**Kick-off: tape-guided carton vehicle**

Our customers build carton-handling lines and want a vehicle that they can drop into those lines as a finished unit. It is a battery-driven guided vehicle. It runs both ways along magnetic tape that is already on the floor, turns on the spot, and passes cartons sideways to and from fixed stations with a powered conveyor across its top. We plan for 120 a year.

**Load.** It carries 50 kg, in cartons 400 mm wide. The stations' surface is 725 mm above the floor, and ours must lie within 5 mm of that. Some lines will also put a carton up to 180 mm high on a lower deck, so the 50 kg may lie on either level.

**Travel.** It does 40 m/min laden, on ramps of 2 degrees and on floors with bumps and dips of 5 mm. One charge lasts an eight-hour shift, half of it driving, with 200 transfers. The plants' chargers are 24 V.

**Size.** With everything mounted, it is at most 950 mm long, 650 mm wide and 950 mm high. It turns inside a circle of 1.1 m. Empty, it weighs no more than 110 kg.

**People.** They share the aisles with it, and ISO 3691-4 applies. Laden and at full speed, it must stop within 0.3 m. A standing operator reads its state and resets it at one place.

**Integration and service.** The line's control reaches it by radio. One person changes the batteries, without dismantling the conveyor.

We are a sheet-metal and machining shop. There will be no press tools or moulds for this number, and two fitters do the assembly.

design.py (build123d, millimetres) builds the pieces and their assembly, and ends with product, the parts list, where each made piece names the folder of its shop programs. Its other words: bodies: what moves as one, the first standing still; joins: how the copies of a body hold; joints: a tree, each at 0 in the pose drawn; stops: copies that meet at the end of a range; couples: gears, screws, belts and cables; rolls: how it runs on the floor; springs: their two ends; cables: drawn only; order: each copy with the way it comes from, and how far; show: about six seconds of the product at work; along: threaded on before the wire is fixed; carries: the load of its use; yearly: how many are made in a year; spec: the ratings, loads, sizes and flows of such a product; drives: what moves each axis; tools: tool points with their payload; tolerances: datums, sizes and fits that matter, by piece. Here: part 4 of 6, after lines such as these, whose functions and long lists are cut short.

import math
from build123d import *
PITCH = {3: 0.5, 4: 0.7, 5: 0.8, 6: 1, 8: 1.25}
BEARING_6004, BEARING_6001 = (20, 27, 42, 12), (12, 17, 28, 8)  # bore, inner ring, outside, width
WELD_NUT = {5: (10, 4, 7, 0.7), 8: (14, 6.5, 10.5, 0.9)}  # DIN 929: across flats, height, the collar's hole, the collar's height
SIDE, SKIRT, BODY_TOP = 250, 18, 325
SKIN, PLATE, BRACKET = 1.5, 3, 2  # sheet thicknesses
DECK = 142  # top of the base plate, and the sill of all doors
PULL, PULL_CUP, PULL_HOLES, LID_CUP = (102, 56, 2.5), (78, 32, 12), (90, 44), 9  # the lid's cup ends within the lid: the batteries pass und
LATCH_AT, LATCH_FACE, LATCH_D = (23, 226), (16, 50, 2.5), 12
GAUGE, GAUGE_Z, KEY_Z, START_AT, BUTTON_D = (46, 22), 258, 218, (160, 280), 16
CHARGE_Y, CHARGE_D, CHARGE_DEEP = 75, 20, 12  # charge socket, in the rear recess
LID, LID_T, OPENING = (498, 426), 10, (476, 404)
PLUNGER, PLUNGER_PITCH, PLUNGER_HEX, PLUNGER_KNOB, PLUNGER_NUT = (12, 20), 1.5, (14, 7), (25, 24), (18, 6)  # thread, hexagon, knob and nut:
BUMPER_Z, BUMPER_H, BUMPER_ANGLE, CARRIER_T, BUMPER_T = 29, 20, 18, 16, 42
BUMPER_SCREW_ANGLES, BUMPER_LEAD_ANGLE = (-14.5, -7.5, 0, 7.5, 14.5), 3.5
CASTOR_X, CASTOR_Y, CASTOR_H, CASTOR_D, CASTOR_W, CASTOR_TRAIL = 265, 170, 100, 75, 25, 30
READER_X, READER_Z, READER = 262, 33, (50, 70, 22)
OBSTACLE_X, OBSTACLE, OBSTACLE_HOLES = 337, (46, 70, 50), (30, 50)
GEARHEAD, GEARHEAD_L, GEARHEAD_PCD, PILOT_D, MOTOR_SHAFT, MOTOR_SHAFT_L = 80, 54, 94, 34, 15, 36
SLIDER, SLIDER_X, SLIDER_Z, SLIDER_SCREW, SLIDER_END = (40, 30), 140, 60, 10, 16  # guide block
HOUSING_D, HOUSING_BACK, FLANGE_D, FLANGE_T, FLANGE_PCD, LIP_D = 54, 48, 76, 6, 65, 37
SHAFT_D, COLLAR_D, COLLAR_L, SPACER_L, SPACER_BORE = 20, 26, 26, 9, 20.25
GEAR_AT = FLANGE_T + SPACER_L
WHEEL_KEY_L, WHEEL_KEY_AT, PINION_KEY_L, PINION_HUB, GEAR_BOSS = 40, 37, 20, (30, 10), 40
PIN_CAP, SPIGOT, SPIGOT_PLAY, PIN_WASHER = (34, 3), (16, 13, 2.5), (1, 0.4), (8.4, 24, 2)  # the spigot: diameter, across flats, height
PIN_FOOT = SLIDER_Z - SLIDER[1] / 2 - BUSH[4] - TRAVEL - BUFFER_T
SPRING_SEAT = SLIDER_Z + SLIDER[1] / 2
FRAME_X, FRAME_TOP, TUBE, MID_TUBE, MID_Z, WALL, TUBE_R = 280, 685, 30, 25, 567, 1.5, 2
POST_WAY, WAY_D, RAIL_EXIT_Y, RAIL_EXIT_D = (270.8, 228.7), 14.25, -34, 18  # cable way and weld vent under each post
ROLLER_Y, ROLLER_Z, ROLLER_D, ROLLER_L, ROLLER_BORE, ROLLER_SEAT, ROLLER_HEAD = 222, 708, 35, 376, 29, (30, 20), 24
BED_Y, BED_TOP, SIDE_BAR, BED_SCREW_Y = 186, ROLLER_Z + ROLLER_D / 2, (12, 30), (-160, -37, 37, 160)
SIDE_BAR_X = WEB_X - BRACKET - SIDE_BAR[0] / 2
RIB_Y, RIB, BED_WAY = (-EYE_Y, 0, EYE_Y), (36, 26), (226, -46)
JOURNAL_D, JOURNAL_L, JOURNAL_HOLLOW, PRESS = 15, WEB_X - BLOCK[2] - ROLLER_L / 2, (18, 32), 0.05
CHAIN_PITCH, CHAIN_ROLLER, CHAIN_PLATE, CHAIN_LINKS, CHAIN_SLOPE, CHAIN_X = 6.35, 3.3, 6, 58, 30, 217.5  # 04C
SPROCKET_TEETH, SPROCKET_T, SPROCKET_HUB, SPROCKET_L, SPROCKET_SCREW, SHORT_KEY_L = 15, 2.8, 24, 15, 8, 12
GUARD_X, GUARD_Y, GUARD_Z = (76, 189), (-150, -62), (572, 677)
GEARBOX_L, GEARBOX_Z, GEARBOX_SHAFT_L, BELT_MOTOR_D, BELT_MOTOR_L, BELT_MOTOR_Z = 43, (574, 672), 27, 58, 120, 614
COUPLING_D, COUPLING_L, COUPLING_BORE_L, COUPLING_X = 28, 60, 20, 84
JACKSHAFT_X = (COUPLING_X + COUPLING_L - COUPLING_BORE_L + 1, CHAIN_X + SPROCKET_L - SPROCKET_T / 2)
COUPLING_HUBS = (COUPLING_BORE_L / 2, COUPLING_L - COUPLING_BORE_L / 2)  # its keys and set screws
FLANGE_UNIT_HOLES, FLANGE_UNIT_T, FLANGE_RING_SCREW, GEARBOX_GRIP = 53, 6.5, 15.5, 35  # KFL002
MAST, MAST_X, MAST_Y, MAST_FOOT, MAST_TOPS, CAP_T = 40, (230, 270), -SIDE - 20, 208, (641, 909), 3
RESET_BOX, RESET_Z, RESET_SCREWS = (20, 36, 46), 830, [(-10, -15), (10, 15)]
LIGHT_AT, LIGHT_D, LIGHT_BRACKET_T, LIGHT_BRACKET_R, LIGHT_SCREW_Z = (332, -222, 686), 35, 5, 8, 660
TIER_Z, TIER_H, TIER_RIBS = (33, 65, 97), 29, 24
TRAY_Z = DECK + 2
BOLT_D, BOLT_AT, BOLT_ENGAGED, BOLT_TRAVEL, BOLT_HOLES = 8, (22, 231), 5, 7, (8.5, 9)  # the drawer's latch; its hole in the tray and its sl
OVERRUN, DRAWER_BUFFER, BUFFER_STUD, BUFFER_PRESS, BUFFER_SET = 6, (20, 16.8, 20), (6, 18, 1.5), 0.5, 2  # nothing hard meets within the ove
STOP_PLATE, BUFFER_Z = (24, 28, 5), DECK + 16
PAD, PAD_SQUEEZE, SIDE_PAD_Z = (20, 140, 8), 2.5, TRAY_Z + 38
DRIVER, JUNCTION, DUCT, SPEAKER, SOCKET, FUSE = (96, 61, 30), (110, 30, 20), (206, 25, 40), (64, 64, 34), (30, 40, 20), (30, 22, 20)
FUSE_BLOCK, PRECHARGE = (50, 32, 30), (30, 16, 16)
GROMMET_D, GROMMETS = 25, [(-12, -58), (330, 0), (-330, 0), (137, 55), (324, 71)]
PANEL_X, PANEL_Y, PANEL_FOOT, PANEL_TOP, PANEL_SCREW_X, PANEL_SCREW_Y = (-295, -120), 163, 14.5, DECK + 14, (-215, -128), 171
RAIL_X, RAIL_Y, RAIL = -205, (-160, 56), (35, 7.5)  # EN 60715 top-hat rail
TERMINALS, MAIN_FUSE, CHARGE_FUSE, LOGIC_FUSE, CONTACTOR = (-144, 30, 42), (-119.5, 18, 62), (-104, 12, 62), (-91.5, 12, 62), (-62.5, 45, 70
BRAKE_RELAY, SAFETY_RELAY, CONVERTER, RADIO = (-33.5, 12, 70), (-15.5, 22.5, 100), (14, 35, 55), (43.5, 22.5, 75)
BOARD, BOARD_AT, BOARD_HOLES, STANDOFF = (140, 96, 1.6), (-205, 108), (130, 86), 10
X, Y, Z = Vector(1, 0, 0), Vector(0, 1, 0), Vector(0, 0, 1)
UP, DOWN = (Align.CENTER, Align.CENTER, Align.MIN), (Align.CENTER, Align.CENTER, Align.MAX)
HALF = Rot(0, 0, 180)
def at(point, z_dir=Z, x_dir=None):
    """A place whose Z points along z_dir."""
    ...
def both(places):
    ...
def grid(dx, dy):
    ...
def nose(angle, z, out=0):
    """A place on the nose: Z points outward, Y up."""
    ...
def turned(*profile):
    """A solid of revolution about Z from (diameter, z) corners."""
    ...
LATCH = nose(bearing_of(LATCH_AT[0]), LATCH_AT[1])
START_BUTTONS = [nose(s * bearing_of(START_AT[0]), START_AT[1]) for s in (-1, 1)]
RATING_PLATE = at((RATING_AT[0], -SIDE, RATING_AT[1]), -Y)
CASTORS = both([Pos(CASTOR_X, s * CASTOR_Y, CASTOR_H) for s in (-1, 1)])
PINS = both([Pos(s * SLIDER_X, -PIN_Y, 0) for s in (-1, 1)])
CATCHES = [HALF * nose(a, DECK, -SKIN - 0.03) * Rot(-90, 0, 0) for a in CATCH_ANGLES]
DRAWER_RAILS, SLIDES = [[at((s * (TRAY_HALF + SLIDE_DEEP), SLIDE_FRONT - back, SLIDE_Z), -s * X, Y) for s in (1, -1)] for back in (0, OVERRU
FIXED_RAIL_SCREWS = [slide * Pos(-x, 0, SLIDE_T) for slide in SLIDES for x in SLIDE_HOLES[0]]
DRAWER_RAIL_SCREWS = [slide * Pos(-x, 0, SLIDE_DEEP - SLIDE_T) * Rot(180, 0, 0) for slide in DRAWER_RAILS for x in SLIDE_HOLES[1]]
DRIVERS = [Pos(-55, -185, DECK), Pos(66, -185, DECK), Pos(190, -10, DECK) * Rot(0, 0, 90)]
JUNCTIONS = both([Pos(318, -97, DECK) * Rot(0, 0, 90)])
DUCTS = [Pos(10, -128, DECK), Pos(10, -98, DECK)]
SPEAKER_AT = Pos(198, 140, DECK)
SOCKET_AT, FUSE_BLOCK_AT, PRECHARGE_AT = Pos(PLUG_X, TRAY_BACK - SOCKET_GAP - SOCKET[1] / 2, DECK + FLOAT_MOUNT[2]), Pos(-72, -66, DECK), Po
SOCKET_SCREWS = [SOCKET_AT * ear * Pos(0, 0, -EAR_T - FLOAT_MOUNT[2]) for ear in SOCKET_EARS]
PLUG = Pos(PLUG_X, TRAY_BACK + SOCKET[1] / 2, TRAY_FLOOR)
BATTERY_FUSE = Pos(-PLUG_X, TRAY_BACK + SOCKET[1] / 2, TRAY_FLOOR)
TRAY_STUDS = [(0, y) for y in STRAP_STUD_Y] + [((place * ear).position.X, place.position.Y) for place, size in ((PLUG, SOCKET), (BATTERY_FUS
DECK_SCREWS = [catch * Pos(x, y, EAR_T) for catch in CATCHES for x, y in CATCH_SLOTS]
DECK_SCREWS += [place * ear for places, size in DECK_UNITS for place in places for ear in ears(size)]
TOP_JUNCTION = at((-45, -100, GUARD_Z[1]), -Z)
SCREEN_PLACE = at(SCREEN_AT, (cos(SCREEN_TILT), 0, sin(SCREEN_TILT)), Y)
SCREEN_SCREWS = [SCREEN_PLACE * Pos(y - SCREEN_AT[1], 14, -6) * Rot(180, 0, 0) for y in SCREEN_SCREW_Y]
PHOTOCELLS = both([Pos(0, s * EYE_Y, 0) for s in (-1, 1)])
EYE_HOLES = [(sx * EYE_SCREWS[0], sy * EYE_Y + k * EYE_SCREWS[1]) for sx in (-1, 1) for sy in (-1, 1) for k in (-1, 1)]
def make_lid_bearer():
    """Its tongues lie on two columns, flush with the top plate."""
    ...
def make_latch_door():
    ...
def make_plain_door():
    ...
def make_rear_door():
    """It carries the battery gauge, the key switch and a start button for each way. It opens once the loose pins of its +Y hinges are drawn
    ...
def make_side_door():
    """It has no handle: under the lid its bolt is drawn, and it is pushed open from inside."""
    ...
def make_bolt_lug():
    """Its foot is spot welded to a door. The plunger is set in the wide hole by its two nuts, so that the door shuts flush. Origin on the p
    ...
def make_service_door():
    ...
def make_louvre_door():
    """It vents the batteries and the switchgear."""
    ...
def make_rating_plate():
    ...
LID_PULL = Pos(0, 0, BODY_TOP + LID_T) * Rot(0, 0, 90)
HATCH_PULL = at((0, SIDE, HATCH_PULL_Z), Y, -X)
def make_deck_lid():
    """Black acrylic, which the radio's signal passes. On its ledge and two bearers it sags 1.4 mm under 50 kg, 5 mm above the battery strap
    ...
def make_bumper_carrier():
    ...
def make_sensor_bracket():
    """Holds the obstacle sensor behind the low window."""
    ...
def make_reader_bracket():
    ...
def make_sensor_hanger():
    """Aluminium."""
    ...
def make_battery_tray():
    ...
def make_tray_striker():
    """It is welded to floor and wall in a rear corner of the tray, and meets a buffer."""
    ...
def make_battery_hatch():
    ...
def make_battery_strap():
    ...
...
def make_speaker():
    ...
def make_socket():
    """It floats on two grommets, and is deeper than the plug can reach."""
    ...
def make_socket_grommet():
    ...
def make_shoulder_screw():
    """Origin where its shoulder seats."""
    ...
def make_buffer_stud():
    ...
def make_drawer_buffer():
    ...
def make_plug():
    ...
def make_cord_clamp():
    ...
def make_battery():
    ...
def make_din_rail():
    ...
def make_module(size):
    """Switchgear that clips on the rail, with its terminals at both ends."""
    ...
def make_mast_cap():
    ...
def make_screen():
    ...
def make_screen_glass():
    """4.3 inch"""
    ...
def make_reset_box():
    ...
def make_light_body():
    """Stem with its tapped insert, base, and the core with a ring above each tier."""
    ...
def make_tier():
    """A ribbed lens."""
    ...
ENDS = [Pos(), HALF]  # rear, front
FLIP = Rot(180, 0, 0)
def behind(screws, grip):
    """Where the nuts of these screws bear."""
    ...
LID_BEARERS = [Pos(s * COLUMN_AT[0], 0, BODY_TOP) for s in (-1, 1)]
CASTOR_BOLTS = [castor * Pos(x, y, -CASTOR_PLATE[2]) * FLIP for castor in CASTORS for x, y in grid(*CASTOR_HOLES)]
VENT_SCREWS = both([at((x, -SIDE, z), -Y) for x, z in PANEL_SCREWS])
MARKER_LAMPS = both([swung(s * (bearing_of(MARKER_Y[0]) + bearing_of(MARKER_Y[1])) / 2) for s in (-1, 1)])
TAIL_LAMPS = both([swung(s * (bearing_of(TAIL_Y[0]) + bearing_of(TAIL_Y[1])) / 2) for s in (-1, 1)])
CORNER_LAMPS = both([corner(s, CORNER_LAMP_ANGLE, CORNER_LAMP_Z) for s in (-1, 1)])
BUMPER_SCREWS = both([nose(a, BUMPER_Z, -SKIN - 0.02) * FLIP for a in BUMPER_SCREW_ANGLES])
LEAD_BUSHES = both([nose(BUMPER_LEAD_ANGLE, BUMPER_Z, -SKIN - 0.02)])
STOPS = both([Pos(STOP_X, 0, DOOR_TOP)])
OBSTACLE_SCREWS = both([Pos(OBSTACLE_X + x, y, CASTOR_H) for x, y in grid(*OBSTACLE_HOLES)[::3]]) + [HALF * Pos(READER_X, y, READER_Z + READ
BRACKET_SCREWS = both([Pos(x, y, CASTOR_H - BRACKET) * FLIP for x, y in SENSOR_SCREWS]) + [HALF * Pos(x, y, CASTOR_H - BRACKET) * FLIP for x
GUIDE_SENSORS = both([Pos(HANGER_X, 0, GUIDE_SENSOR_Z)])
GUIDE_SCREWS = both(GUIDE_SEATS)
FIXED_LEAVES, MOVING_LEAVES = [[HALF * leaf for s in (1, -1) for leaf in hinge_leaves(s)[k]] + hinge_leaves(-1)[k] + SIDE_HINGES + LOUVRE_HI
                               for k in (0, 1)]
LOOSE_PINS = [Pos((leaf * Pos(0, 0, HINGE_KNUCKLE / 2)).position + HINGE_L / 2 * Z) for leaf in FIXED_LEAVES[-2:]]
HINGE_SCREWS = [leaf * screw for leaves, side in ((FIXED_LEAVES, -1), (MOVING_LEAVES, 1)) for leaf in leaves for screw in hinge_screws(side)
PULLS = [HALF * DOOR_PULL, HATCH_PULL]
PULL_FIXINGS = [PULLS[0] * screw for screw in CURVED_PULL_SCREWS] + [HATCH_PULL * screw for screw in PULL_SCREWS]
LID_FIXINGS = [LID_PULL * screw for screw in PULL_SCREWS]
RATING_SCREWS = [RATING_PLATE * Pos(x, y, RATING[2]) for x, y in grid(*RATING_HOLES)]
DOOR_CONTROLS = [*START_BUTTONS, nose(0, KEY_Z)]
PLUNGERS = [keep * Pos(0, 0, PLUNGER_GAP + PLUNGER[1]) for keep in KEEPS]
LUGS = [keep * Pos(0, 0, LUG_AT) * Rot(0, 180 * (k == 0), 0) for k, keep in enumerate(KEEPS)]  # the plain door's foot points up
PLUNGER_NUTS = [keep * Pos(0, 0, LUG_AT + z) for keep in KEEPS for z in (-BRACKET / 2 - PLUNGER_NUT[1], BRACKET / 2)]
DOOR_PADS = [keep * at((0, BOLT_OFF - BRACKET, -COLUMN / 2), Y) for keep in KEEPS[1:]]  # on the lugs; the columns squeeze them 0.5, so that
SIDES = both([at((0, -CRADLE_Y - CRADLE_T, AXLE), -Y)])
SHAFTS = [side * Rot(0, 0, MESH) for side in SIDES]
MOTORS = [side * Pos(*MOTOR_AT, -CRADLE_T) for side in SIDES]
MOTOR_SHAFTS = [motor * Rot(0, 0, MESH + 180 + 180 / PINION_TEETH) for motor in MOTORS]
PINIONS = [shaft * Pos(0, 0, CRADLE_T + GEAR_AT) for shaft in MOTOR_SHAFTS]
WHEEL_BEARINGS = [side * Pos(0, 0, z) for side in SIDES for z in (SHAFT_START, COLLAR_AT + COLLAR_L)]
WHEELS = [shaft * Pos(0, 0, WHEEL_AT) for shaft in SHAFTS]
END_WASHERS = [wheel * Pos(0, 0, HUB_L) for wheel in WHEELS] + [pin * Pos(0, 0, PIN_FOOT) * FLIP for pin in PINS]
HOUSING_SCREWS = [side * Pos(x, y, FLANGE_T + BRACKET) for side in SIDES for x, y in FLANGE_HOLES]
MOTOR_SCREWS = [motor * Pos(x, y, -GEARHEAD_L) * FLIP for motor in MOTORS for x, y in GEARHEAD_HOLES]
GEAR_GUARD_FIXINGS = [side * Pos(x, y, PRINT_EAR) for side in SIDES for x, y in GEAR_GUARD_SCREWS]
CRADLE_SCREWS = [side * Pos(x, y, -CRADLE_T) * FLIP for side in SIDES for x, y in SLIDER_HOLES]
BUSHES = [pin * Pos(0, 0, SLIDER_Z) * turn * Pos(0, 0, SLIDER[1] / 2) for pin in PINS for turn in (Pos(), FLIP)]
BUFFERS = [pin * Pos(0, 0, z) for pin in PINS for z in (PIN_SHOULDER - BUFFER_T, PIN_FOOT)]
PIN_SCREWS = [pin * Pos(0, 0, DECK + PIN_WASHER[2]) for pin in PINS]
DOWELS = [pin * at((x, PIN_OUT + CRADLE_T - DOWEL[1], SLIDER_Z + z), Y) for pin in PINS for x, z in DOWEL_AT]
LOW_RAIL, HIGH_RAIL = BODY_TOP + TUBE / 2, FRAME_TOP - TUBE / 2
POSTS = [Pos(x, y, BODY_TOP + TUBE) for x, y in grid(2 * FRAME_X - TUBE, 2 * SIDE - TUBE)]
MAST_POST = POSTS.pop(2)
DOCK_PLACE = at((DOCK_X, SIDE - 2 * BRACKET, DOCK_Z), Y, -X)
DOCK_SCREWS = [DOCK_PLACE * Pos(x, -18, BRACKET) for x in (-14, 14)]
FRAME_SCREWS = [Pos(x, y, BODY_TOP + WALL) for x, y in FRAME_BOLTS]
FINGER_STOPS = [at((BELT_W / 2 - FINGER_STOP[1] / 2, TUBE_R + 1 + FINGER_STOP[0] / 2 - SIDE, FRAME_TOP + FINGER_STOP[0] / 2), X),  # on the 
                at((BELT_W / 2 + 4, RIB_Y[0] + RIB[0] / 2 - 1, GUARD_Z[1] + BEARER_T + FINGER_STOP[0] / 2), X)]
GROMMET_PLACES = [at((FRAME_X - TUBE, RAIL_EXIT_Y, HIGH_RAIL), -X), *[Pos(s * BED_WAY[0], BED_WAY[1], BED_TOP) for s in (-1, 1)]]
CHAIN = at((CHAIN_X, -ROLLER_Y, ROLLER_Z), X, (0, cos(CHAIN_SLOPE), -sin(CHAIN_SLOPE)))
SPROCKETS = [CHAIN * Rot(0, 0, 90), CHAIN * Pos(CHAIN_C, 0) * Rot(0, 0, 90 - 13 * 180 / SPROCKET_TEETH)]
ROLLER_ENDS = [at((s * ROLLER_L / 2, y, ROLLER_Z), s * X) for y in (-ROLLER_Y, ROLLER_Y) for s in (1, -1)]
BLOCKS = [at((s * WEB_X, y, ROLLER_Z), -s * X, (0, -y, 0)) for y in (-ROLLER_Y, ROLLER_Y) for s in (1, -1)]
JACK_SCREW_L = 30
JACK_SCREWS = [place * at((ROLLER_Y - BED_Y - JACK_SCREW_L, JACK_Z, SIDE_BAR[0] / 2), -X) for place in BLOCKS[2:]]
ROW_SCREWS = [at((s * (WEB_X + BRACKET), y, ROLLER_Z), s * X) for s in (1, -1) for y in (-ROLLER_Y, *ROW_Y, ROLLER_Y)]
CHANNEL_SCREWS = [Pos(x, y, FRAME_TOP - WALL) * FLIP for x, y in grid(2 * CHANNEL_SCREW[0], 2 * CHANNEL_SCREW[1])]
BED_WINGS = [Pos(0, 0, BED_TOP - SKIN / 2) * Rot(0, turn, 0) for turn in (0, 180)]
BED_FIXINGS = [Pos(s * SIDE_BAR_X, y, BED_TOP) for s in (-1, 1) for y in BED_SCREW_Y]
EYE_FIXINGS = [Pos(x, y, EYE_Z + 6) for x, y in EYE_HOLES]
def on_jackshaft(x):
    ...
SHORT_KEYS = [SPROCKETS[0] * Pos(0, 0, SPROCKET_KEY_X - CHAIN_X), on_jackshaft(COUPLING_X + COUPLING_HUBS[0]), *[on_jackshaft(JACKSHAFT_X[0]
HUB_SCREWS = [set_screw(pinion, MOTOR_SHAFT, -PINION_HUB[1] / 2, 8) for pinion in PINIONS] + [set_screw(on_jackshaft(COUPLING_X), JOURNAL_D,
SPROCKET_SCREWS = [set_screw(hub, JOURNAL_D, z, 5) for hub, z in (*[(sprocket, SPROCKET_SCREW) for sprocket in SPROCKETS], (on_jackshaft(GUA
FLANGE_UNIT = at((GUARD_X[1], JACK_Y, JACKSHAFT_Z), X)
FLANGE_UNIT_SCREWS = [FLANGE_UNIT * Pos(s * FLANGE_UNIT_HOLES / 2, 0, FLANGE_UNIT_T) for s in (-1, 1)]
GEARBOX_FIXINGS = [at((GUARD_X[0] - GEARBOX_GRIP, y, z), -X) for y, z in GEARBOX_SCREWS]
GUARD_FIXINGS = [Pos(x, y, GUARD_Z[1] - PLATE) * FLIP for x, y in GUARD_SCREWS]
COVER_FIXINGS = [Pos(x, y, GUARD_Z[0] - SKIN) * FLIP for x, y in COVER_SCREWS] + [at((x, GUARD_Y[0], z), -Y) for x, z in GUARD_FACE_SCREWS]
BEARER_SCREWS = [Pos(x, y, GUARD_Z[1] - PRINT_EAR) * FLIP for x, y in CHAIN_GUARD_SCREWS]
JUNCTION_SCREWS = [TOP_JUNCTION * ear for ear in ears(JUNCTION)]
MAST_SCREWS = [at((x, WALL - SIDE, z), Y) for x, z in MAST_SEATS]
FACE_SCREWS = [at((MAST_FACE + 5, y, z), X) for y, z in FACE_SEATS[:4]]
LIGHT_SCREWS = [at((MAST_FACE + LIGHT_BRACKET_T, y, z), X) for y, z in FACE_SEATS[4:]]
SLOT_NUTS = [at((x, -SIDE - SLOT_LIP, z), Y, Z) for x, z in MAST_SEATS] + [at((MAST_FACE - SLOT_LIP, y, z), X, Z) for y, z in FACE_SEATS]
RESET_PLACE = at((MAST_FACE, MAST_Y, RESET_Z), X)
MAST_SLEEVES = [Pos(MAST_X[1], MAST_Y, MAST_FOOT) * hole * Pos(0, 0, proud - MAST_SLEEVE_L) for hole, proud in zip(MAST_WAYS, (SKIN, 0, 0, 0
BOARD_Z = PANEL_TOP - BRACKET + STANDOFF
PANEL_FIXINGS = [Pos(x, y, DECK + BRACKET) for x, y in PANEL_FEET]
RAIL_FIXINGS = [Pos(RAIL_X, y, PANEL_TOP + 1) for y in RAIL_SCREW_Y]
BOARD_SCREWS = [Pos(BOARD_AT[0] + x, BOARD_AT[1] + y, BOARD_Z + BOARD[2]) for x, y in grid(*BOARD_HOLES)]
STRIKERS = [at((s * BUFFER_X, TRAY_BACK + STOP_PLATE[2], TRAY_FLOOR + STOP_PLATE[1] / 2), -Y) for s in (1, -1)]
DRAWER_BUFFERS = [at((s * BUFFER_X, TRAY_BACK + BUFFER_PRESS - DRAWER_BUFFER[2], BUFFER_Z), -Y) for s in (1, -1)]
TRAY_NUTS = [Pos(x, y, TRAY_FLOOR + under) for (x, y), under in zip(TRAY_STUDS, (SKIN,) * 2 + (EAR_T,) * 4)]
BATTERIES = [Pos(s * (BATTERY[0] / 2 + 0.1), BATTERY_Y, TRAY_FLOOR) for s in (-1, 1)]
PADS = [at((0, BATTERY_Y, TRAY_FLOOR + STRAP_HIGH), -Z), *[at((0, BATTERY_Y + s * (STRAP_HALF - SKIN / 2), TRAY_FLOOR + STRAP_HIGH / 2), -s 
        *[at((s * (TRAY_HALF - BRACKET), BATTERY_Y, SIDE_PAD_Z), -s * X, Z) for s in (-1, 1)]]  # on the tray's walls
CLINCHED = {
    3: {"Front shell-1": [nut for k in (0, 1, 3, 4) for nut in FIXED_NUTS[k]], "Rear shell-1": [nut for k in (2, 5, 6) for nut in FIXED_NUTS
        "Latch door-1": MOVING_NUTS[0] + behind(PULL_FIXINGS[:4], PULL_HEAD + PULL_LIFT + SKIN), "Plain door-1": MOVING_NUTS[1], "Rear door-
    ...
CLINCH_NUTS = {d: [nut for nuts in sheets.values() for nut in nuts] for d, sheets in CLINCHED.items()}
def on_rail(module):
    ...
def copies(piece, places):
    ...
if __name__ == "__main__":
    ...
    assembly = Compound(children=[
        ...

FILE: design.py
        *copies(make_button_screw(4, 8), VENT_SCREWS),  # Vent panel screw, thread lock
        *copies(make_lid_bearer(), LID_BEARERS),  # Lid bearer
        Location() * make_deck_lid(),  # Deck lid-1
        *copies(make_bumper_carrier(), ENDS),  # Bumper carrier
        *copies(make_bumper(), ENDS),  # Bumper
        *copies(make_button_screw(5, 25), BUMPER_SCREWS),  # Bumper screw, nylon patch
        *copies(make_lead_bush(), LEAD_BUSHES),  # Lead bush
        *copies(make_marker_lamp(), MARKER_LAMPS),  # Marker lamp
        *copies(make_tail_lamp(), TAIL_LAMPS),  # Tail lamp
        *copies(make_light_bar(), ENDS),  # Light bar
        *copies(make_corner_lamp(), CORNER_LAMPS),  # Corner lamp
        *copies(make_stop_body(), STOPS),  # Emergency stop body
        *copies(make_stop_head(), STOPS),  # Emergency stop button
        *copies(ring(22, 29, 6), [stop * Pos(0, 0, -BRACKET - 6) for stop in STOPS]),  # Emergency stop nut
        *copies(make_stop_contacts(), STOPS),  # Emergency stop contacts
        *copies(make_sensor_bracket(), ENDS),  # Sensor bracket
        *copies(make_obstacle_sensor(), ENDS),  # Obstacle sensor
        HALF * make_reader_bracket(),  # Reader bracket-1
        HALF * Pos(READER_X, 0, READER_Z) * make_tag_reader(),  # Tag reader-1
        *copies(make_button_screw(4, 8), OBSTACLE_SCREWS),  # Sensor screw, nylon patch
        *copies(make_sensor_hanger(), ENDS),  # Sensor hanger
        *copies(make_guide_sensor(), GUIDE_SENSORS),  # Magnetic guide sensor
        *copies(make_button_screw(4, 8), GUIDE_SCREWS),  # Guide sensor screw, nylon patch
        *copies(make_button_screw(3, 6), BRACKET_SCREWS),  # Bracket screw, thread lock
        *copies(make_clinch_nut(3), CLINCH_NUTS[3]),  # Clinch nut M3
        *copies(make_clinch_nut(4), CLINCH_NUTS[4]),  # Clinch nut M4
        *copies(make_clinch_nut(5), CLINCH_NUTS[5]),  # Clinch nut M5
        *copies(make_clinch_nut(6), CLINCH_NUTS[6]),  # Clinch nut M6
        *copies(make_castor_plate(), CASTORS),  # Castor plate
        *copies(make_castor_fork(), CASTORS),  # Castor fork
        *copies(make_castor_wheel(), CASTORS),  # Castor wheel
        *copies(make_button_screw(8, 16), CASTOR_BOLTS),  # Castor bolt, thread lock
        # doors
        HALF * make_latch_door(),  # Latch door-1
        HALF * make_plain_door(),  # Plain door-1
        Location() * make_rear_door(),  # Rear door-1
        Location() * make_side_door(),  # Side door-1
        Location() * make_louvre_door(),  # Louvre door-1
        Location() * make_service_door(),  # Service door-1
        *copies(make_fixed_leaf(), FIXED_LEAVES[:-2]),  # Hinge fixed leaf
        *copies(make_moving_leaf(), MOVING_LEAVES[:-2]),  # Hinge moving leaf
        *copies(make_fixed_leaf(pinned=False), FIXED_LEAVES[-2:]),  # Loose hinge fixed leaf
        *copies(make_moving_leaf(), MOVING_LEAVES[-2:]),  # Loose hinge moving leaf
        *copies(make_loose_pin(), LOOSE_PINS),  # Loose hinge pin
        *copies(make_sunk_screw(6), HINGE_SCREWS),  # Hinge screw, thread lock
        PULLS[0] * make_pull(curved=True),  # Door pull-1
        LID_PULL * make_pull(LID_CUP),  # Recessed pull-1
        HATCH_PULL * make_drawer_handle(),  # Drawer latch handle-1
        HATCH_PULL * make_drawer_trigger(),  # Drawer latch trigger-1
        Pos(*BOLT_AT, DECK - BOLT_ENGAGED) * make_drawer_bolt(),  # Drawer latch bolt-1
        *copies(make_sunk_screw(8), PULL_FIXINGS),  # Pull screw
        *copies(make_sunk_screw(18), LID_FIXINGS),  # Lid screw
        *copies(make_lock_nut(3), behind(LID_FIXINGS, PULL[2] + LID_T)),  # Lid nut
        HALF * LATCH * make_latch_body(),  # Latch body-1
        HALF * LATCH * make_latch_lever(),  # Latch lever-1
        HALF * LATCH * Pos(0, 0, -SKIN - 4.06) * make_nut(LATCH_D, 17, 4),  # Latch nut-1
        HALF * LATCH * make_latch_cam(),  # Latch cam-1
        *copies(make_catch(), CATCHES),  # Magnetic catch
        *copies(make_bolt_lug(), LUGS),  # Bolt lug
        *copies(make_plunger_body(), PLUNGERS),  # Door bolt body
        *copies(make_plunger_pin(), PLUNGERS),  # Door bolt pin
        *copies(make_nut(PLUNGER[0], *PLUNGER_NUT), PLUNGER_NUTS),  # Door bolt nut, thread lock
        *copies(make_door_pad(), DOOR_PADS),  # Door pad
        RATING_PLATE * make_rating_plate(),  # Rating plate-1
        *copies(make_button_screw(3, 4), RATING_SCREWS),  # Rating plate screw
        nose(0, GAUGE_Z) * make_gauge(),  # Battery gauge-1
        *copies(make_panel_button(), START_BUTTONS),  # Start button
        DOOR_CONTROLS[2] * make_panel_button(key=True),  # Key switch-1
        *copies(make_nut(BUTTON_D, 19, 3), [place * Pos(0, 0, -SKIN - 3.08) for place in DOOR_CONTROLS]),  # Panel nut
        # drive unit
        *copies(make_cradle_plate(), SIDES),  # Cradle plate
        *copies(make_guide_block(), [pin * Pos(0, 0, SLIDER_Z) for pin in PINS]),  # Guide block
        *copies(make_dowel(), DOWELS),  # Guide block dowel
        *copies(make_cap_screw(6, 20), CRADLE_SCREWS),  # Cradle screw, thread lock
        *copies(make_bearing_housing(), SIDES),  # Bearing housing
        *copies(make_bearing_cap(), [side * Pos(0, 0, FLANGE_T) for side in SIDES]),  # Bearing cap
        *copies(make_cap_screw(5, 16), HOUSING_SCREWS),  # Housing screw, thread lock
        *copies(make_inner_ring(BEARING_6004), WHEEL_BEARINGS),  # Wheel bearing inner ring
        *copies(make_outer_ring(BEARING_6004), WHEEL_BEARINGS),  # Wheel bearing outer ring
        *copies(make_wheel_shaft(), SHAFTS),  # Wheel shaft
        *copies(make_gear_spacer(), [shaft * Pos(0, 0, FLANGE_T) for shaft in SHAFTS]),  # Gear spacer
        *copies(make_key(SHAFT_D, WHEEL_KEY_L), [shaft * Pos(0, 0, WHEEL_KEY_AT) for shaft in SHAFTS]),  # Wheel key
        *copies(make_wheel_gear(), [shaft * Pos(0, 0, GEAR_AT) for shaft in SHAFTS]),  # Wheel gear
        *copies(make_gear_guard(), SIDES),  # Gear guard
        *copies(make_button_screw(4, 10), GEAR_GUARD_FIXINGS),  # Gear guard screw, thread lock
        *copies(make_wheel_hub(), WHEELS),  # Drive wheel hub
        *copies(make_tyre(), WHEELS),  # Drive wheel tyre
        *copies(make_end_washer(), END_WASHERS),  # End washer
        *copies(make_button_screw(6, 16), [washer * Pos(0, 0, PLATE) for washer in END_WASHERS]),  # End screw, thread lock
        *copies(make_wheel_motor(), MOTORS),  # Wheel gearmotor
        *copies(output_shaft(MOTOR_SHAFT_L, PINION_KEY_L, PINION_KEY_AT), MOTOR_SHAFTS),  # Wheel gearmotor shaft
        *copies(make_cap_screw(6, 60), MOTOR_SCREWS),  # Motor screw, thread lock
        *copies(make_key(MOTOR_SHAFT, PINION_KEY_L), [shaft * Pos(0, 0, PINION_KEY_AT) for shaft in MOTOR_SHAFTS]),  # Pinion key
        *copies(make_pinion(), PINIONS),  # Pinion
        *copies(make_set_screw(5, 8), HUB_SCREWS),  # Hub set screw, thread lock
        *copies(make_bush(), BUSHES),  # Guide bush
        *copies(make_guide_pin(), [pin * Pos(0, 0, PIN_FOOT) for pin in PINS]),  # Guide pin
        *copies(make_buffer_washer(), BUFFERS),  # Buffer washer
        *copies(make_suspension_spring(), [pin * Pos(0, 0, SPRING_SEAT) for pin in PINS]),  # Suspension spring
        *copies(ring(*PIN_WASHER), [pin * Pos(0, 0, DECK) for pin in PINS]),  # Guide pin washer
        *copies(make_button_screw(8, 16), PIN_SCREWS),  # Guide pin screw, thread lock
        # battery drawer and electrics
        Location() * make_battery_tray(),  # Battery tray-1
        Location() * make_battery_hatch(),  # Battery hatch-1
        *copies(make_tray_striker(), STRIKERS),  # Tray striker
        *copies(make_drawer_buffer(), DRAWER_BUFFERS),  # Drawer buffer
        *copies(make_buffer_stud(), DRAWER_BUFFERS),  # Drawer buffer stud
        *copies(make_nut(BUFFER_STUD[0], 10, 5.2), [buffer * Pos(0, 0, BUFFER_SET + STOP_PLATE[2]) for buffer in DRAWER_BUFFERS]),  # Buffer lock nut
        *copies(make_stud(), [Pos(x, y, TRAY_Z) for x, y in TRAY_STUDS]),  # Tray stud
        *copies(make_fixed_rail(), SLIDES),  # Slide fixed rail
        *copies(make_middle_slide_rail(), SLIDES),  # Slide middle rail
        *copies(make_drawer_rail(), DRAWER_RAILS),  # Slide drawer rail
        *copies(make_slide_lever(), DRAWER_RAILS),  # Slide release lever
        *copies(make_slide_screw(), FIXED_RAIL_SCREWS + DRAWER_RAIL_SCREWS),  # Slide screw, thread lock
        *copies(make_battery(), BATTERIES),  # Battery
        Location() * make_battery_strap(),  # Battery strap-1
        *copies(Box(*PAD, align=UP), PADS),  # Battery pad
        PLUG * make_plug(),  # Battery plug-1
        PLUG * make_cord_clamp(),  # Battery plug cord clamp-1
        BATTERY_FUSE * eared(FUSE, 4),  # Battery fuse-1
        *copies(make_lock_nut(4), TRAY_NUTS),  # Tray nut
        SOCKET_AT * make_socket(),  # Power socket-1
        *copies(make_socket_grommet(), SOCKET_SCREWS),  # Socket grommet
        *copies(make_shoulder_screw(), SOCKET_SCREWS),  # Socket screw, thread lock
        FUSE_BLOCK_AT * eared(FUSE_BLOCK),  # Driver fuse block-1
        PRECHARGE_AT * eared(PRECHARGE),  # Precharge resistor-1
        *copies(make_driver(), DRIVERS),  # Motor driver
        *copies(eared(JUNCTION), [*JUNCTIONS, TOP_JUNCTION]),  # Junction box
        *copies(make_duct(), DUCTS),  # Cable duct
        SPEAKER_AT * make_speaker(),  # Speaker-1
        *copies(make_button_screw(3, 6), DECK_SCREWS),  # Deck screw, nylon patch
        *copies(make_grommet(GROMMET_D, PLATE), [Pos(x, y, DECK) for x, y in GROMMETS]),  # Deck grommet
        Location() * make_electrical_plate(),  # Electrical plate-1
        *copies(make_button_screw(4, 8), PANEL_FIXINGS + RAIL_FIXINGS),  # Electrical plate screw, thread lock
        Pos(RAIL_X, sum(RAIL_Y) / 2, PANEL_TOP) * make_din_rail(),  # DIN rail-1
        on_rail(TERMINALS) * make_module(TERMINALS),  # Terminal block-1
        on_rail(MAIN_FUSE) * make_module(MAIN_FUSE),  # Main fuse-1
        on_rail(CHARGE_FUSE) * make_module(CHARGE_FUSE),  # Charge fuse-1
        on_rail(LOGIC_FUSE) * make_module(LOGIC_FUSE),  # Logic fuse-1
        on_rail(CONTACTOR) * make_module(CONTACTOR),  # Contactor-1
        on_rail(BRAKE_RELAY) * make_module(BRAKE_RELAY),  # Brake relay-1
        on_rail(SAFETY_RELAY) * make_module(SAFETY_RELAY),  # Safety relay-1
        on_rail(CONVERTER) * make_module(CONVERTER),  # DC converter-1
        on_rail(RADIO) * make_module(RADIO),  # Radio-1
        *copies(ring(3, 4.2, STANDOFF), [screw * Pos(0, 0, -BOARD[2] - STANDOFF) for screw in BOARD_SCREWS]),  # Standoff
        Pos(*BOARD_AT, BOARD_Z) * make_control_board(),  # Control board-1
        *copies(make_button_screw(3, 6), BOARD_SCREWS),  # Board screw
        # upper frame
        Pos(0, TUBE / 2 - SIDE, LOW_RAIL) * make_mast_rail(),  # Mast rail-1
        HALF * Pos(0, TUBE / 2 - SIDE, LOW_RAIL) * make_bottom_rail(),  # Bottom rail-1
        *copies(make_bottom_end_rail(), both([Pos(FRAME_X - TUBE / 2, 0, LOW_RAIL) * Rot(0, 0, 90)])),  # Bottom end rail
        *copies(make_post(), POSTS),  # Post
        MAST_POST * make_mast_post(),  # Mast post-1
        *copies(make_middle_rail(), [at((-MID_L / 2, s * (SIDE - MID_TUBE / 2), MID_Z), X, across) for s, across in ((-1, Y), (1, -Z))]),  # Middle rail
        Pos(0, TUBE / 2 - SIDE, HIGH_RAIL) * make_chain_rail(),  # Chain rail-1
        HALF * Pos(0, TUBE / 2 - SIDE, HIGH_RAIL) * make_top_rail(),  # Top rail-1
        *copies(make_top_end_rail(), both([Pos(FRAME_X - TUBE / 2, 0, HIGH_RAIL) * Rot(0, 0, 90)])),  # Top end rail
        Location() * make_drive_bearer(),  # Drive bearer-1
        *copies(make_finger_stop(), FINGER_STOPS),  # Finger stop
        DOCK_PLACE * make_dock_plate(),  # Dock plate-1
        DOCK_PLACE * make_dock_sensor(),  # Dock sensor-1

        *copies(make_button_screw(4, 8), DOCK_SCREWS),  # Dock sensor screw, nylon patch
        Pos(*POST_WAY, BODY_TOP - 2 * PLATE) * ring(12, 14, FRAME_TOP - TUBE + WALL - BODY_TOP + 2 * PLATE),  # Cable sleeve-1
        *copies(make_grommet(RAIL_EXIT_D, WALL), GROMMET_PLACES),  # Small grommet
        *copies(make_cap_screw(8, 16), FRAME_SCREWS),  # Frame bolt, thread lock
        # conveyor
        *copies(make_side_channel(), ENDS),  # Side channel
        Location() * make_guide_housing(),  # Guide housing-1
        HALF * make_front_guide_housing(),  # Front guide housing-1
        Location() * make_slider_bed(),  # Slider bed-1
        *copies(make_bed_rib(), [Pos(0, y, BED_TOP - SKIN) for y in RIB_Y]),  # Bed rib
        *copies(make_bed_wing(), BED_WINGS),  # Bed wing
        *copies(make_side_bar(), [Pos(s * SIDE_BAR_X, 0, SIDE_BAR_Z) for s in (1, -1)]),  # Side bar
        *copies(make_button_screw(4, 8), BED_FIXINGS),  # Bed screw, thread lock
        *copies(make_photocell(), PHOTOCELLS),  # Photocell
        *copies(make_cap_screw(3, 25), EYE_FIXINGS),  # Photocell screw
        *copies(make_lock_nut(3), [Pos(x, y, BED_TOP - 2 * SKIN) * FLIP for x, y in EYE_HOLES]),  # Photocell nut
        Pos(0, 0, ROLLER_Z) * make_belt(),  # Conveyor belt-1
        *copies(make_roller_tube(), [at((0, s * ROLLER_Y, ROLLER_Z), X) for s in (-1, 1)]),  # Roller tube
        SPROCKETS[0] * Pos(0, 0, ROLLER_L / 2 - CHAIN_X) * make_drive_journal(),  # Drive journal-1
        *copies(make_roller_journal(), ROLLER_ENDS[1:]),  # Roller journal
        *copies(make_inner_ring(BEARING_6001), [end * Pos(0, 0, JOURNAL_L) for end in ROLLER_ENDS]),  # Roller bearing inner ring
        *copies(make_outer_ring(BEARING_6001), [end * Pos(0, 0, JOURNAL_L) for end in ROLLER_ENDS]),  # Roller bearing outer ring
        *copies(make_bearing_block(), BLOCKS),  # Bearing block
        *copies(make_set_screw(5, JACK_SCREW_L), JACK_SCREWS),  # Jack screw, nylon patch
        *copies(make_button_screw(5, 12), ROW_SCREWS),  # Side screw, thread lock
        *copies(make_weld_nut(5), behind(CHANNEL_SCREWS, WALL + BRACKET)),  # Channel nut
        *copies(make_button_screw(5, 8), CHANNEL_SCREWS),  # Channel screw, thread lock
        Location() * make_drive_guard(),  # Drive guard-1
        *copies(make_button_screw(5, 8), GUARD_FIXINGS),  # Guard screw, thread lock
        Location() * make_guard_cover(),  # Guard cover-1
        *copies(make_button_screw(3, 6), COVER_FIXINGS),  # Cover screw, thread lock
        Location() * make_belt_gearbox(),  # Belt gearbox-1
        GEARBOX_COVER * make_gearbox_cover(),  # Belt gearbox cover-1
        BELT_MOTOR * make_belt_motor(),  # Belt motor-1
        on_jackshaft(GUARD_X[0]) * output_shaft(GEARBOX_SHAFT_L, SHORT_KEY_L, COUPLING_X + COUPLING_HUBS[0] - GUARD_X[0]),  # Belt gearbox shaft-1
        *copies(make_cap_screw(5, 40), GEARBOX_FIXINGS),  # Gearbox screw, thread lock
        on_jackshaft(COUPLING_X) * make_coupling(),  # Coupling-1
        on_jackshaft(JACKSHAFT_X[0]) * make_jackshaft(),  # Jackshaft-1
        *copies(make_key(JOURNAL_D, SHORT_KEY_L), SHORT_KEYS),  # Short key
        FLANGE_UNIT * make_flange_unit(),  # Flange bearing housing-1
        on_jackshaft(GUARD_X[1]) * make_flange_ring(),  # Flange bearing inner ring-1
        *copies(make_cap_screw(6, 16), FLANGE_UNIT_SCREWS),  # Flange bearing screw, thread lock
        *copies(make_sprocket(), SPROCKETS),  # Sprocket
        *copies(make_set_screw(4, 5), SPROCKET_SCREWS),  # Small set screw, thread lock
        CHAIN * make_chain(),  # Roller chain-1
        Location() * make_chain_guard(),  # Chain guard-1
        *copies(make_button_screw(4, 8), BEARER_SCREWS),  # Bearer screw, thread lock
        *copies(make_button_screw(3, 8), JUNCTION_SCREWS),  # Junction box screw, thread lock
        # mast
        Pos(MAST_X[0], MAST_Y, MAST_FOOT) * make_lower_mast(),  # Lower mast-1
        Pos(MAST_X[1], MAST_Y, MAST_FOOT) * make_upper_mast(),  # Upper mast-1
        *copies(make_mast_cap(), [Pos(x, MAST_Y, top) for x, top in zip(MAST_X, MAST_TOPS)]),  # Mast cap
        *copies(ring(5.2, SLEEVE_D, MAST_SLEEVE_L), MAST_SLEEVES),  # Mast bush
        *copies(make_slot_nut(), SLOT_NUTS),  # Slot nut
        *copies(make_button_screw(5, 6), MAST_SCREWS),  # Mast screw, thread lock
        *copies(make_cap_screw(5, 10), FACE_SCREWS),  # Fitting screw, nylon patch
        Location() * make_screen_wedge(),  # Screen wedge-1
        SCREEN_PLACE * make_screen(),  # Touch screen-1
        SCREEN_PLACE * make_screen_glass(),  # Touch screen glass-1
        *copies(make_button_screw(4, 12), SCREEN_SCREWS),  # Screen screw, nylon patch
        RESET_PLACE * make_reset_box(),  # Reset box-1
        RESET_PLACE * turned((0, RESET_BOX[0]), (18, RESET_BOX[0]), (17, RESET_BOX[0] + 5), (0, RESET_BOX[0] + 5)),  # Reset button-1
        Location() * make_light_bracket(),  # Light bracket-1
        *copies(make_button_screw(5, 10), LIGHT_SCREWS),  # Light bracket screw, thread lock
        Pos(LIGHT_AT) * make_light_body(),  # Stack light-1
        Pos(LIGHT_AT) * Pos(0, 0, TIER_Z[0]) * make_tier(),  # Green tier-1
        Pos(LIGHT_AT) * Pos(0, 0, TIER_Z[1]) * make_tier(),  # Amber tier-1
        Pos(LIGHT_AT) * Pos(0, 0, TIER_Z[2]) * make_tier(),  # Red tier-1
        Pos(LIGHT_AT) * Pos(0, 0, -LIGHT_BRACKET_T) * FLIP * make_button_screw(6, 16),  # Stack light screw, nylon patch-1
    ])


# ================================================================ the product
YELLOW, TAN = "#d2cb1e paint", "#d9c24e paint"
S235, DC01, ALUMINIUM = "mild steel S235", "steel DC01", "aluminium 6061-T6"


def made(material, finish, *names):
    return {name: {"folder": name.lower().replace(" ", "_"), "material": material, "finish": finish} for name in names}


def unit(bought, material, finish, grams, *threads, **more):
    return {"bought": bought, "material": material, "finish": finish, "grams": grams, **({"threads": list(threads)} if threads else {}), **more}


def standard(bought, *names, finish="zinc steel"):
    return {name: {"bought": bought, "finish": finish} for name in names}


def xyz(v):
    return [round(c, 3) + 0.0 for c in Vector(v)]


def spot(place, x=0, y=0, z=0):
    return xyz((place * Pos(x, y, z)).position)


def way(place, x=0, y=0, z=1):
    return xyz((place * Pos(x, y, z)).position - place.position)


def thread(d, start, end, male=False, pitch=None):
    return {"male": male, "d": d, "pitch": pitch or PITCH[d], "from": xyz(start), "to": xyz(end)}


def n(name, *numbers):
    """Names of copies."""
    return [f"{name}-{k}" for k in numbers]


def span(first, count):
    return range(first, first + count)


def put(names, direction=None, travel=60, **more):
    return {"put": [names] if isinstance(names, str) else names, **({"from": xyz(direction), "travel": travel} if direction else {}), **more}


def led(names, *moves):
    """A step with several straight moves, from the place outward."""
    return put(names, path=[xyz(move) for move in moves])


def group(name, *steps):
    return {"group": name, "steps": list(steps)}


def drive_in(name, places, numbers=None, travel=20):
    """Steps for fasteners, each along its own axis."""
    ways = {}
    for k in numbers or span(1, len(places)):
        ways.setdefault(tuple(way(places[k - 1])), []).append(k)
    return [put(n(name, *ks), direction, travel) for direction, ks in ways.items()]


def hinge(name, on, moves, place, axis=(0, 0, 1), **more):
    return {"name": name, "type": "hinge", "on": on, "moves": moves, "at": spot(place), "axis": xyz(axis), **more}


def slide(name, on, moves, place, axis, start, end, **more):
    return {"name": name, "type": "slide", "on": on, "moves": moves, "at": spot(place), "axis": xyz(axis), "range": [start, end], **more}


def cable(d, colour, *corners, bodies=("frame",)):
    """A cable along straight runs, bent at over three diameters; bodies: one for each corner, and the last for all that follow."""
    points = [Vector(c) for c in corners]
    runs = [(b - a).normalized() for a, b in zip(points, points[1:])]
    through = [[bodies[0], xyz(points[0]), xyz(runs[0])]]
    for k in range(1, len(points) - 1):
        body = bodies[min(k, len(bodies) - 1)]
        room = [(points[j + 1] - points[j]).length * (0.9 if j in (0, len(runs) - 1) else 0.48) for j in (k - 1, k)]
        back = min(3.4 * d * math.tan(math.radians(runs[k - 1].get_angle(runs[k])) / 2), *room)
        through += [[body, xyz(points[k] - runs[k - 1] * back), xyz(runs[k - 1])], [body, xyz(points[k] + runs[k] * back), xyz(runs[k])]]
    return {"d": d, "finish": f"{colour} rubber", "through": through + [[bodies[-1], xyz(points[-1]), xyz(runs[-1])]]}


WHEEL_MOTOR = "brushless motor 24 V 100 W 3000 rpm, gearhead 20:1, 5 N m, with Hall encoder and spring brake 0.5 N m 6 W"
BELT_GEARMOTOR = "brushless motor 24 V 60 W 3000 rpm, worm gearbox 30:1, 3.4 N m, with Hall encoder"
CASTOR = "plate castor, swivelling, polyurethane wheel 75 x 25, 100 high, 75 kg"
STOP = "emergency stop button 22 mm, 40 mm head, twist release, 2 NC, low collar"
DOOR_HINGE, CAM_LATCH = "surface hinge 35 x 28 x 2, 2 screws a leaf", "slim quarter-turn cam latch 16 x 50, with detent"
LOOSE_HINGE, INDEX_PLUNGER = "loose-pin surface hinge 35 x 28 x 2, 2 screws a leaf", "index plunger M12x1.5, pin 6, travel 9, with rest position"
STUD_BUFFER = "rubber foot with stud 20 x 20, M6 x 18, 16 kg"
BALL_SLIDE, SLAM_LATCH = "ball-bearing drawer slide 35 x 250, full extension, 25 kg", "flush slam latch 102 x 56, lift trigger, spring bolt 8, 6 N"
CHARGE_INLET = "round panel socket 20 mm, 3 sunk contacts, 10 A"
DRIVE_WHEEL = "polyurethane drive wheel 125 x 40, hub 30, bore 20, keyway 6, 250 kg"
WHEEL_BEARING, ROLLER_BEARING = "sealed ball bearing 6004-2RS, 20 x 42 x 12", "sealed ball bearing 6001-2RS, 12 x 28 x 8"
FLANGE_BEARING, TOUCH_SCREEN = "oval flanged bearing unit KFL002, shaft 15", "touch screen 4.3 inch, 24 V 3 W, RS-485"
POWER_PLUG = "blind-mating power plug with cord clamp, 2 poles, 50 A"
STACK_LIGHT, RESET_STATION = "stack light 35 mm, LED, three tiers, 24 V 2 W", "push button station with terminals, 1 NO, 24 V"

PIECES = {
    **made(S235, YELLOW, "Base plate", "Castor beam", "Column", "Top plate", "Recess rib", "Mast rail", "Bottom rail", "Bottom end rail", "Post", "Mast post",
           "Middle rail", "Top rail", "Chain rail", "Top end rail", "Drive bearer", "Finger stop", "Drive guard"),
    **made(DC01, YELLOW, "Drawer guide", "Stop well wall", "Stop well floor", "Rear shell", "Front shell", "Recess panel", "Socket panel", "Vent panel", "Latch door",
           "Plain door", "Rear door", "Side door", "Louvre door", "Service door", "Battery tray", "Battery hatch", "Dock plate", "Side channel", "Guard cover"),
    **made(DC01, TAN, "Guide housing", "Front guide housing"),
    **made(DC01, "zinc steel", "Sensor bracket", "Reader bracket", "Battery strap", "Electrical plate", "Bearing cap"),
    **made(S235, "zinc steel", "Cradle plate", "End washer"),
    **made("steel C45", "zinc steel", "Roller tube"),
    **made("steel C45", "blackened steel", "Wheel shaft", "Wheel gear", "Pinion", "Guide pin", "Jackshaft", "Drive journal", "Roller journal", "Gear spacer"),
    **made(ALUMINIUM, "aluminium", "Guide block", "Bearing housing", "Side bar", "Bearing block"),
    **made(ALUMINIUM, "#e4e4e0 paint", "Bumper carrier"),
    **made("aluminium 6063-T6", "aluminium", "Lower mast", "Upper mast"),
    **made("aluminium 5052-H32", "aluminium", "Rating plate", "Light bracket", "Sensor hanger"),
    **made("acrylic", "#151518 plastic", "Deck lid"),
    **made("stainless steel 304", "stainless steel", "Slider bed", "Bed rib", "Bed wing"),
    **made("spring steel", "blackened steel", "Suspension spring"),
    **made("rubber NBR", "black rubber", "Buffer washer"),
    **made("PA12", "dark grey plastic", "Chain guard", "Gear guard", "Screen wedge"),
    **made("FR4", "green plastic", "Control board"),
    **made(S235, YELLOW, "Drawer stop", "Tray striker"),
    **made(DC01, YELLOW, "Bolt lug"),
    **made("aluminium 5052-H32", YELLOW, "Lid bearer"),
    **standard("ISO7380 M3x4", "Rating plate screw"),
    **standard("ISO7380 M3x6", "Board screw", "Bracket screw, thread lock", "Cover screw, thread lock", "Deck screw, nylon patch"),
    **standard("ISO7380 M3x8", "Junction box screw, thread lock"),
    **standard("ISO7380 M4x8", "Vent panel screw, thread lock", finish=YELLOW),
    **standard("ISO7380 M4x10", "Gear guard screw, thread lock"),
    **standard("ISO7380 M4x8", "Sensor screw, nylon patch", "Guide sensor screw, nylon patch", "Dock sensor screw, nylon patch", "Bed screw, thread lock", "Bearer screw, thread lock",
               "Electrical plate screw, thread lock"),
    **standard("ISO7380 M4x12", "Screen screw, nylon patch"),
    **standard("ISO7380 M5x6", "Mast screw, thread lock"),
    **standard("ISO7380 M5x8", "Guard screw, thread lock", "Channel screw, thread lock"),
    **standard("ISO7380 M5x10", "Light bracket screw, thread lock"),
    **standard("ISO7380 M5x12", "Side screw, thread lock", finish=YELLOW),
    **standard("ISO7380 M5x25", "Bumper screw, nylon patch"),
    **standard("ISO7380 M6x16", "End screw, thread lock", "Stack light screw, nylon patch"),
    **standard("ISO7380 M8x16", "Castor bolt, thread lock", "Guide pin screw, thread lock"),
    **standard("ISO4762 M3x25", "Photocell screw"),
    **standard("ISO4762 M5x10", "Fitting screw, nylon patch"),
    **standard("ISO4762 M5x16", "Housing screw, thread lock"),
    **standard("ISO4762 M5x40", "Gearbox screw, thread lock"),
    **standard("ISO4762 M6x16", "Flange bearing screw, thread lock"),
    **standard("ISO4762 M6x20", "Cradle screw, thread lock"),
    **standard("ISO4762 M6x60", "Motor screw, thread lock"),
    **standard("ISO4762 M8x16", "Frame bolt, thread lock"),
    **standard("ISO10642 M3x6", "Hinge screw, thread lock"),
    **standard("ISO10642 M3x8", "Pull screw"),
    **standard("ISO10642 M3x18", "Lid screw"),
    **standard("ISO10511 M3", "Lid nut", "Photocell nut"),
    **standard("ISO4026 M4x5", "Small set screw, thread lock"),
    **standard("ISO4026 M5x8", "Hub set screw, thread lock"),
    **standard("ISO4026 M5x30", "Jack screw, nylon patch"),
    **standard("ISO10511 M4", "Tray nut"),
    **standard("ISO4032 M6", "Buffer lock nut"),
    **standard("ISO4035 M12x1.5", "Door bolt nut, thread lock"),
    **standard("ISO2338 4x16", "Guide block dowel", finish="steel"),
    **standard("STUD M4x12", "Tray stud"),
    **standard("FOOT 10x7", "Door pad", finish="black rubber"),
    **{f"Clinch nut M{d}": {"bought": f"CLINCH M{d}", "finish": "zinc steel"} for d in CLINCHED},
    **standard("STANDOFF M3x10", "Standoff"),
    "Wheel bearing inner ring": unit(WHEEL_BEARING, "steel", "steel", 20),
    "Wheel bearing outer ring": unit(WHEEL_BEARING, "steel", "steel", 49),
    "Roller bearing inner ring": unit(ROLLER_BEARING, "steel", "steel", 6),
    "Roller bearing outer ring": unit(ROLLER_BEARING, "steel", "steel", 16),
    "Weld nut": unit("hexagon weld nut DIN929 M8", "mild steel", "steel", 5, thread(8, (0, 0, -WELD_NUT[8][3]), (0, 0, WELD_NUT[8][1]))),
    "Channel nut": unit("hexagon weld nut DIN929 M5", "mild steel", YELLOW, 2, thread(5, (0, 0, -WELD_NUT[5][3]), (0, 0, WELD_NUT[5][1]))),
    "Guide pin washer": unit("large washer ISO7093 M8, 8.4 x 24 x 2", "steel", "zinc steel", 6),
    "Slide screw, thread lock": unit("wafer head socket screw M4 x 6, head 8 x 1.5", "steel", "zinc steel", 1, thread(4, (0, 0, 0), (0, 0, -6), True)),
    "Slot nut": unit("T-slot nut for 20 series profile, slot 6, M5", "mild steel", "zinc steel", 2, thread(5, (0, 0, 1), (0, 0, -3.9))),
    "Wheel key": unit("parallel key DIN6885 A 6 x 6 x 40", "steel C45", "steel", 11),
    "Pinion key": unit("parallel key DIN6885 A 5 x 5 x 20", "steel C45", "steel", 4),
    "Short key": unit("parallel key DIN6885 A 5 x 5 x 12", "steel C45", "steel", 2),
    "Guide bush": unit("flanged sintered bush 12 x 18 x 12, flange 24 x 3", "sintered bronze", "bronze", 16),
    "Deck grommet": unit("push-in rubber grommet for a 25 mm hole, 25 x 19, 3 mm panel", "rubber", "black rubber", 2.6),
    "Small grommet": unit("push-in rubber grommet for a 18 mm hole, 18 x 14, 1.5 mm panel", "rubber", "black rubber", 1.2),
    "Lead bush": unit("rubber cable bush 4 x 7 x 18, flanged", "rubber", "black rubber", 1),
    "Mast bush": unit("rubber cable bush 5 x 7 x 3.3", "rubber", "black rubber", 0.1),
    "Battery pad": unit("self-adhesive EPDM foam tape 20 x 8", "foam", "black rubber", 3),
    "Cable sleeve": unit("PVC cable conduit 14 x 12", "PVC", "black plastic", 18),
    "Castor plate": unit(CASTOR, "zinc steel", "zinc steel", 153),
    "Castor fork": unit(CASTOR, "zinc steel", "zinc steel", 194),
    "Castor wheel": unit(CASTOR, "rubber", "dark grey plastic", 87),
    "Drive wheel hub": unit(DRIVE_WHEEL, "aluminium", "aluminium", 425),
    "Drive wheel tyre": unit(DRIVE_WHEEL, "TPU", "dark grey plastic", 190),
    "Wheel gearmotor": unit(WHEEL_MOTOR, "aluminium", "black paint", 2300),
    "Wheel gearmotor shaft": unit(WHEEL_MOTOR, "steel", "steel", 85),
    "Belt gearbox": unit(BELT_GEARMOTOR, "aluminium", "#3d3038 paint", 810),
    "Belt gearbox cover": unit(BELT_GEARMOTOR, "aluminium", "aluminium", 40),
    "Belt motor": unit(BELT_GEARMOTOR, "aluminium", "dark grey paint", 900),
    "Belt gearbox shaft": unit(BELT_GEARMOTOR, "steel", "steel", 70),
    "Flange bearing housing": unit(FLANGE_BEARING, "zinc", "zinc steel", 70),
    "Flange bearing inner ring": unit(FLANGE_BEARING, "steel", "steel", 20, thread(4, (0, 10.5, FLANGE_RING_SCREW), (0, JOURNAL_D / 2, FLANGE_RING_SCREW))),
    "Coupling": unit("universal joint DIN808 G, 28 x 60, bores 15, keyways 5", "steel", "blackened steel", 160,
                     *[thread(5, (0, COUPLING_D / 2, z), (0, JOURNAL_D / 2, z)) for z in COUPLING_HUBS]),
    "Sprocket": unit("sprocket 04C-1, 15 teeth, bore 15, keyway 5", "steel C45", "steel", 38, thread(4, (0, SPROCKET_HUB / 2, SPROCKET_SCREW), (0, JOURNAL_D / 2, SPROCKET_SCREW))),
    "Roller chain": unit("roller chain 04C-1, simplex, 58 pitches", "steel", "steel", 52),
    "Conveyor belt": unit("endless conveyor belt, PVC on low-friction polyester back, 420 x 2, 997 long, two K6 guides 400 apart", "rubber", "#2b9440 plastic", 1000),
    "Hinge fixed leaf": unit(DOOR_HINGE, "zinc steel", "zinc steel", 9),
    "Hinge moving leaf": unit(DOOR_HINGE, "zinc steel", "zinc steel", 7),
    "Loose hinge fixed leaf": unit(LOOSE_HINGE, "zinc steel", "zinc steel", 8),
    "Loose hinge moving leaf": unit(LOOSE_HINGE, "zinc steel", "zinc steel", 7),
    "Loose hinge pin": unit(LOOSE_HINGE, "zinc steel", "zinc steel", 1.7),
    "Door bolt body": unit(INDEX_PLUNGER, "zinc steel", "zinc steel", 16, thread(PLUNGER[0], (0, 0, -1), (0, 0, -PLUNGER[1]), True, PLUNGER_PITCH)),
    "Door bolt pin": unit(INDEX_PLUNGER, "steel pin, blackened, with a pa6 knob", "black", 17),
    "Drawer buffer": unit(STUD_BUFFER, "rubber", "black rubber", 5.92),
    "Drawer buffer stud": unit(STUD_BUFFER, "zinc steel", "zinc steel", 6.35, thread(BUFFER_STUD[0], (0, 0, 0), (0, 0, BUFFER_STUD[1]), True)),
    "Socket grommet": unit("rubber grommet for a 6 mm hole, 6 x 4, 3 mm panel", "rubber", "black rubber", 0.25, flexible=True),
    "Socket screw, thread lock": unit("shoulder screw 4 x 6, M3, 12.9", "alloy steel 12.9", "blackened steel", 1.7, thread(3, (0, 0, -1.5), (0, 0, -7), True)),
    "Slide fixed rail": unit(BALL_SLIDE, "zinc steel", "zinc steel", 92),
    "Slide middle rail": unit(BALL_SLIDE, "zinc steel", "zinc steel", 88),
    "Slide drawer rail": unit(BALL_SLIDE, "zinc steel", "zinc steel", 70),
    "Slide release lever": unit(BALL_SLIDE, "POM", "black plastic", 0.5, flexible=True),
    "Drawer latch handle": unit(SLAM_LATCH, "aluminium", "aluminium", 52),
    "Drawer latch trigger": unit(SLAM_LATCH, "aluminium", "aluminium", 9, thread(4, (BOLT_AXIS[0], BOLT_TOP, BOLT_AXIS[1]), (BOLT_AXIS[0], BOLT_TOP + BOLT_THREAD + 1, BOLT_AXIS[1]))),
    "Drawer latch bolt": unit(SLAM_LATCH, "steel", "zinc steel", 41, thread(4, (0, 0, BOLT_L), (0, 0, BOLT_L + BOLT_THREAD), True)),
    "Door pull": unit("recessed pull 102 x 56, with moulded gasket", "aluminium", "aluminium", 45),
    "Recessed pull": unit("recessed pull 102 x 56", "aluminium", "aluminium", 42),
    "Latch body": unit(CAM_LATCH, "zinc", "chrome", 18, thread(LATCH_D, (0, 0, 0), (0, 0, -LATCH_DEEP), True, 1)),
    "Latch lever": unit(CAM_LATCH, "zinc", "dark grey paint", 7),
    "Latch nut": unit(CAM_LATCH, "steel", "zinc steel", 4, thread(LATCH_D, (0, 0, 0), (0, 0, 4), pitch=1)),
    "Latch cam": unit(CAM_LATCH, "steel", "zinc steel", 9),
    "Magnetic catch": unit("magnetic catch 32 x 13, 3 kg", "ABS", "white plastic", 8),  # 31 N at the door's pull
    "Mast cap": unit("end cap for 40 x 40 profile", "pa6", "black plastic", 6),
    "Bumper": unit("safety edge bumper 42 x 20, 2 channels, 24 V, with tapped strip", "rubber", "black rubber", 380,
                   *[thread(5, spot(nose(a, BUMPER_Z, CARRIER_T)), spot(nose(a, BUMPER_Z, CARRIER_T + 10))) for a in BUMPER_SCREW_ANGLES]),
    "Marker lamp": unit("LED strip lamp, green, 24 V 0.3 W, self-adhesive", "PC", "#7fd67a plastic", 8),
    "Tail lamp": unit("LED strip lamp, red, 24 V 0.3 W, self-adhesive", "PC", "#d0202a plastic", 10),
    "Light bar": unit("LED light bar, smoked lens, 24 V 1 W, self-adhesive", "PC", "#17171a plastic", 45),
    "Corner lamp": unit("LED strip lamp, white, 24 V 0.3 W, self-adhesive", "PC", "#dcefdc plastic", 12),
    "Emergency stop body": unit(STOP, "pa6", "red plastic", 14, thread(22, (0, 0, -0.5), (0, 0, -13), True, 1.5)),
    "Emergency stop button": unit(STOP, "pa6", "red plastic", 14),
    "Emergency stop nut": unit(STOP, "pa6", "grey plastic", 4, thread(22, (0, 0, 0), (0, 0, 6), pitch=1.5)),
    "Emergency stop contacts": unit(STOP, "pa6", "grey plastic", 28),
    "Start button": unit("panel push button 16 mm, 1 NO, 24 V", "stainless steel", "stainless steel", 15, thread(BUTTON_D, (0, 0, 0), (0, 0, -14), True, 1)),
    "Key switch": unit("key switch 16 mm, three positions (brake release, off, run), 24 V 5 A", "stainless steel", "stainless steel", 20, thread(BUTTON_D, (0, 0, 0), (0, 0, -14), True, 1)),
    "Panel nut": unit("panel nut M16 x 1", "brass", "chrome", 3, thread(BUTTON_D, (0, 0, 0), (0, 0, 3), pitch=1)),
    "Battery gauge": unit("charge gauge display 24 V, with low-charge cut-off contact 5 A, snap-in, 46 x 22", "ABS", "black plastic", 20),
    "Obstacle sensor": unit("infrared obstacle sensor, 3 m, two zones, two safety outputs, 24 V 2 W", "ABS", "black plastic", 160,
                            *[thread(4, (OBSTACLE_X + x, y, CASTOR_H - BRACKET), (OBSTACLE_X + x, y, CASTOR_H - BRACKET - 9)) for x, y in grid(*OBSTACLE_HOLES)[::3]]),
    "Tag reader": unit("RFID tag reader, 24 V 1 W, RS-485", "ABS", "black plastic", 90, *[thread(4, (0, y, READER[2]), (0, y, READER[2] - 9)) for y in (-18, 12)]),
    "Magnetic guide sensor": unit("magnetic guide sensor, 6 points at 20 mm, 24 V 1 W, RS-485", "ABS", "black plastic", 130),
    "Photocell": unit("through-beam photocell sensor, 24 V 0.3 W, PNP", "ABS", "#2a1214 plastic", 22),
    "Dock sensor": unit("optical docking sensor and data coupler, 24 V 1 W", "ABS", "black plastic", 70, *[thread(4, (x, -18, 0), (x, -18, -9)) for x in (-14, 14)]),
    "Battery": unit("sealed lead-acid battery 12 V 22 Ah, AGM, M5 terminals", "ABS", "black plastic", 6200),
    "Battery plug": unit(POWER_PLUG, "PC", "red plastic", 40),
    "Battery plug cord clamp": unit(POWER_PLUG, "PC", "black plastic", 5),
    "Battery fuse": unit("covered fuse holder, with 40 A bolt-down fuse", "pa6", "black plastic", 30),
    "Power socket": unit("blind-mating power socket, float mount, 2 poles, 50 A", "PC", "red plastic", 40),
    "Charge socket": unit(CHARGE_INLET, "zinc", "chrome", 22, thread(CHARGE_D, (0, 0, 0), (0, 0, -CHARGE_DEEP), True, 1)),
    "Charge socket nut": unit(CHARGE_INLET, "zinc", "chrome", 3, thread(CHARGE_D, (0, 0, 0), (0, 0, 3), pitch=1)),
    "Driver fuse block": unit("covered blade fuse block with minus bar, 50 A, with 15 A, 15 A and 10 A fuses", "pa6", "black plastic", 70),
    "Precharge resistor": unit("precharge resistor 22 ohm 25 W with blocking diode, aluminium housed", "aluminium", "aluminium", 16),
    "Motor driver": unit("brushless motor driver 24 V 15 A, reversing, RS-485, with two-channel safe torque off", "aluminium", "black paint", 230),
    "Junction box": unit("sensor junction box, 20 keyed sockets, 24 V", "pa6", "grey plastic", 90),
    "Cable duct": unit("slotted cable duct 25 x 40", "PVC", "grey plastic", 55),
    "Speaker": unit("voice alarm speaker 24 V 3 W", "ABS", "black plastic", 110),
    "DIN rail": unit("top-hat rail EN 60715 35 x 7.5, 216 long", "zinc steel", "zinc steel", 75),
    "Terminal block": unit("distribution terminal block for DIN rail, 2 poles, 50 A", "pa6", "grey plastic", 90),
    "Main fuse": unit("fuse holder for DIN rail, with 30 A fuse", "pa6", "white plastic", 65),
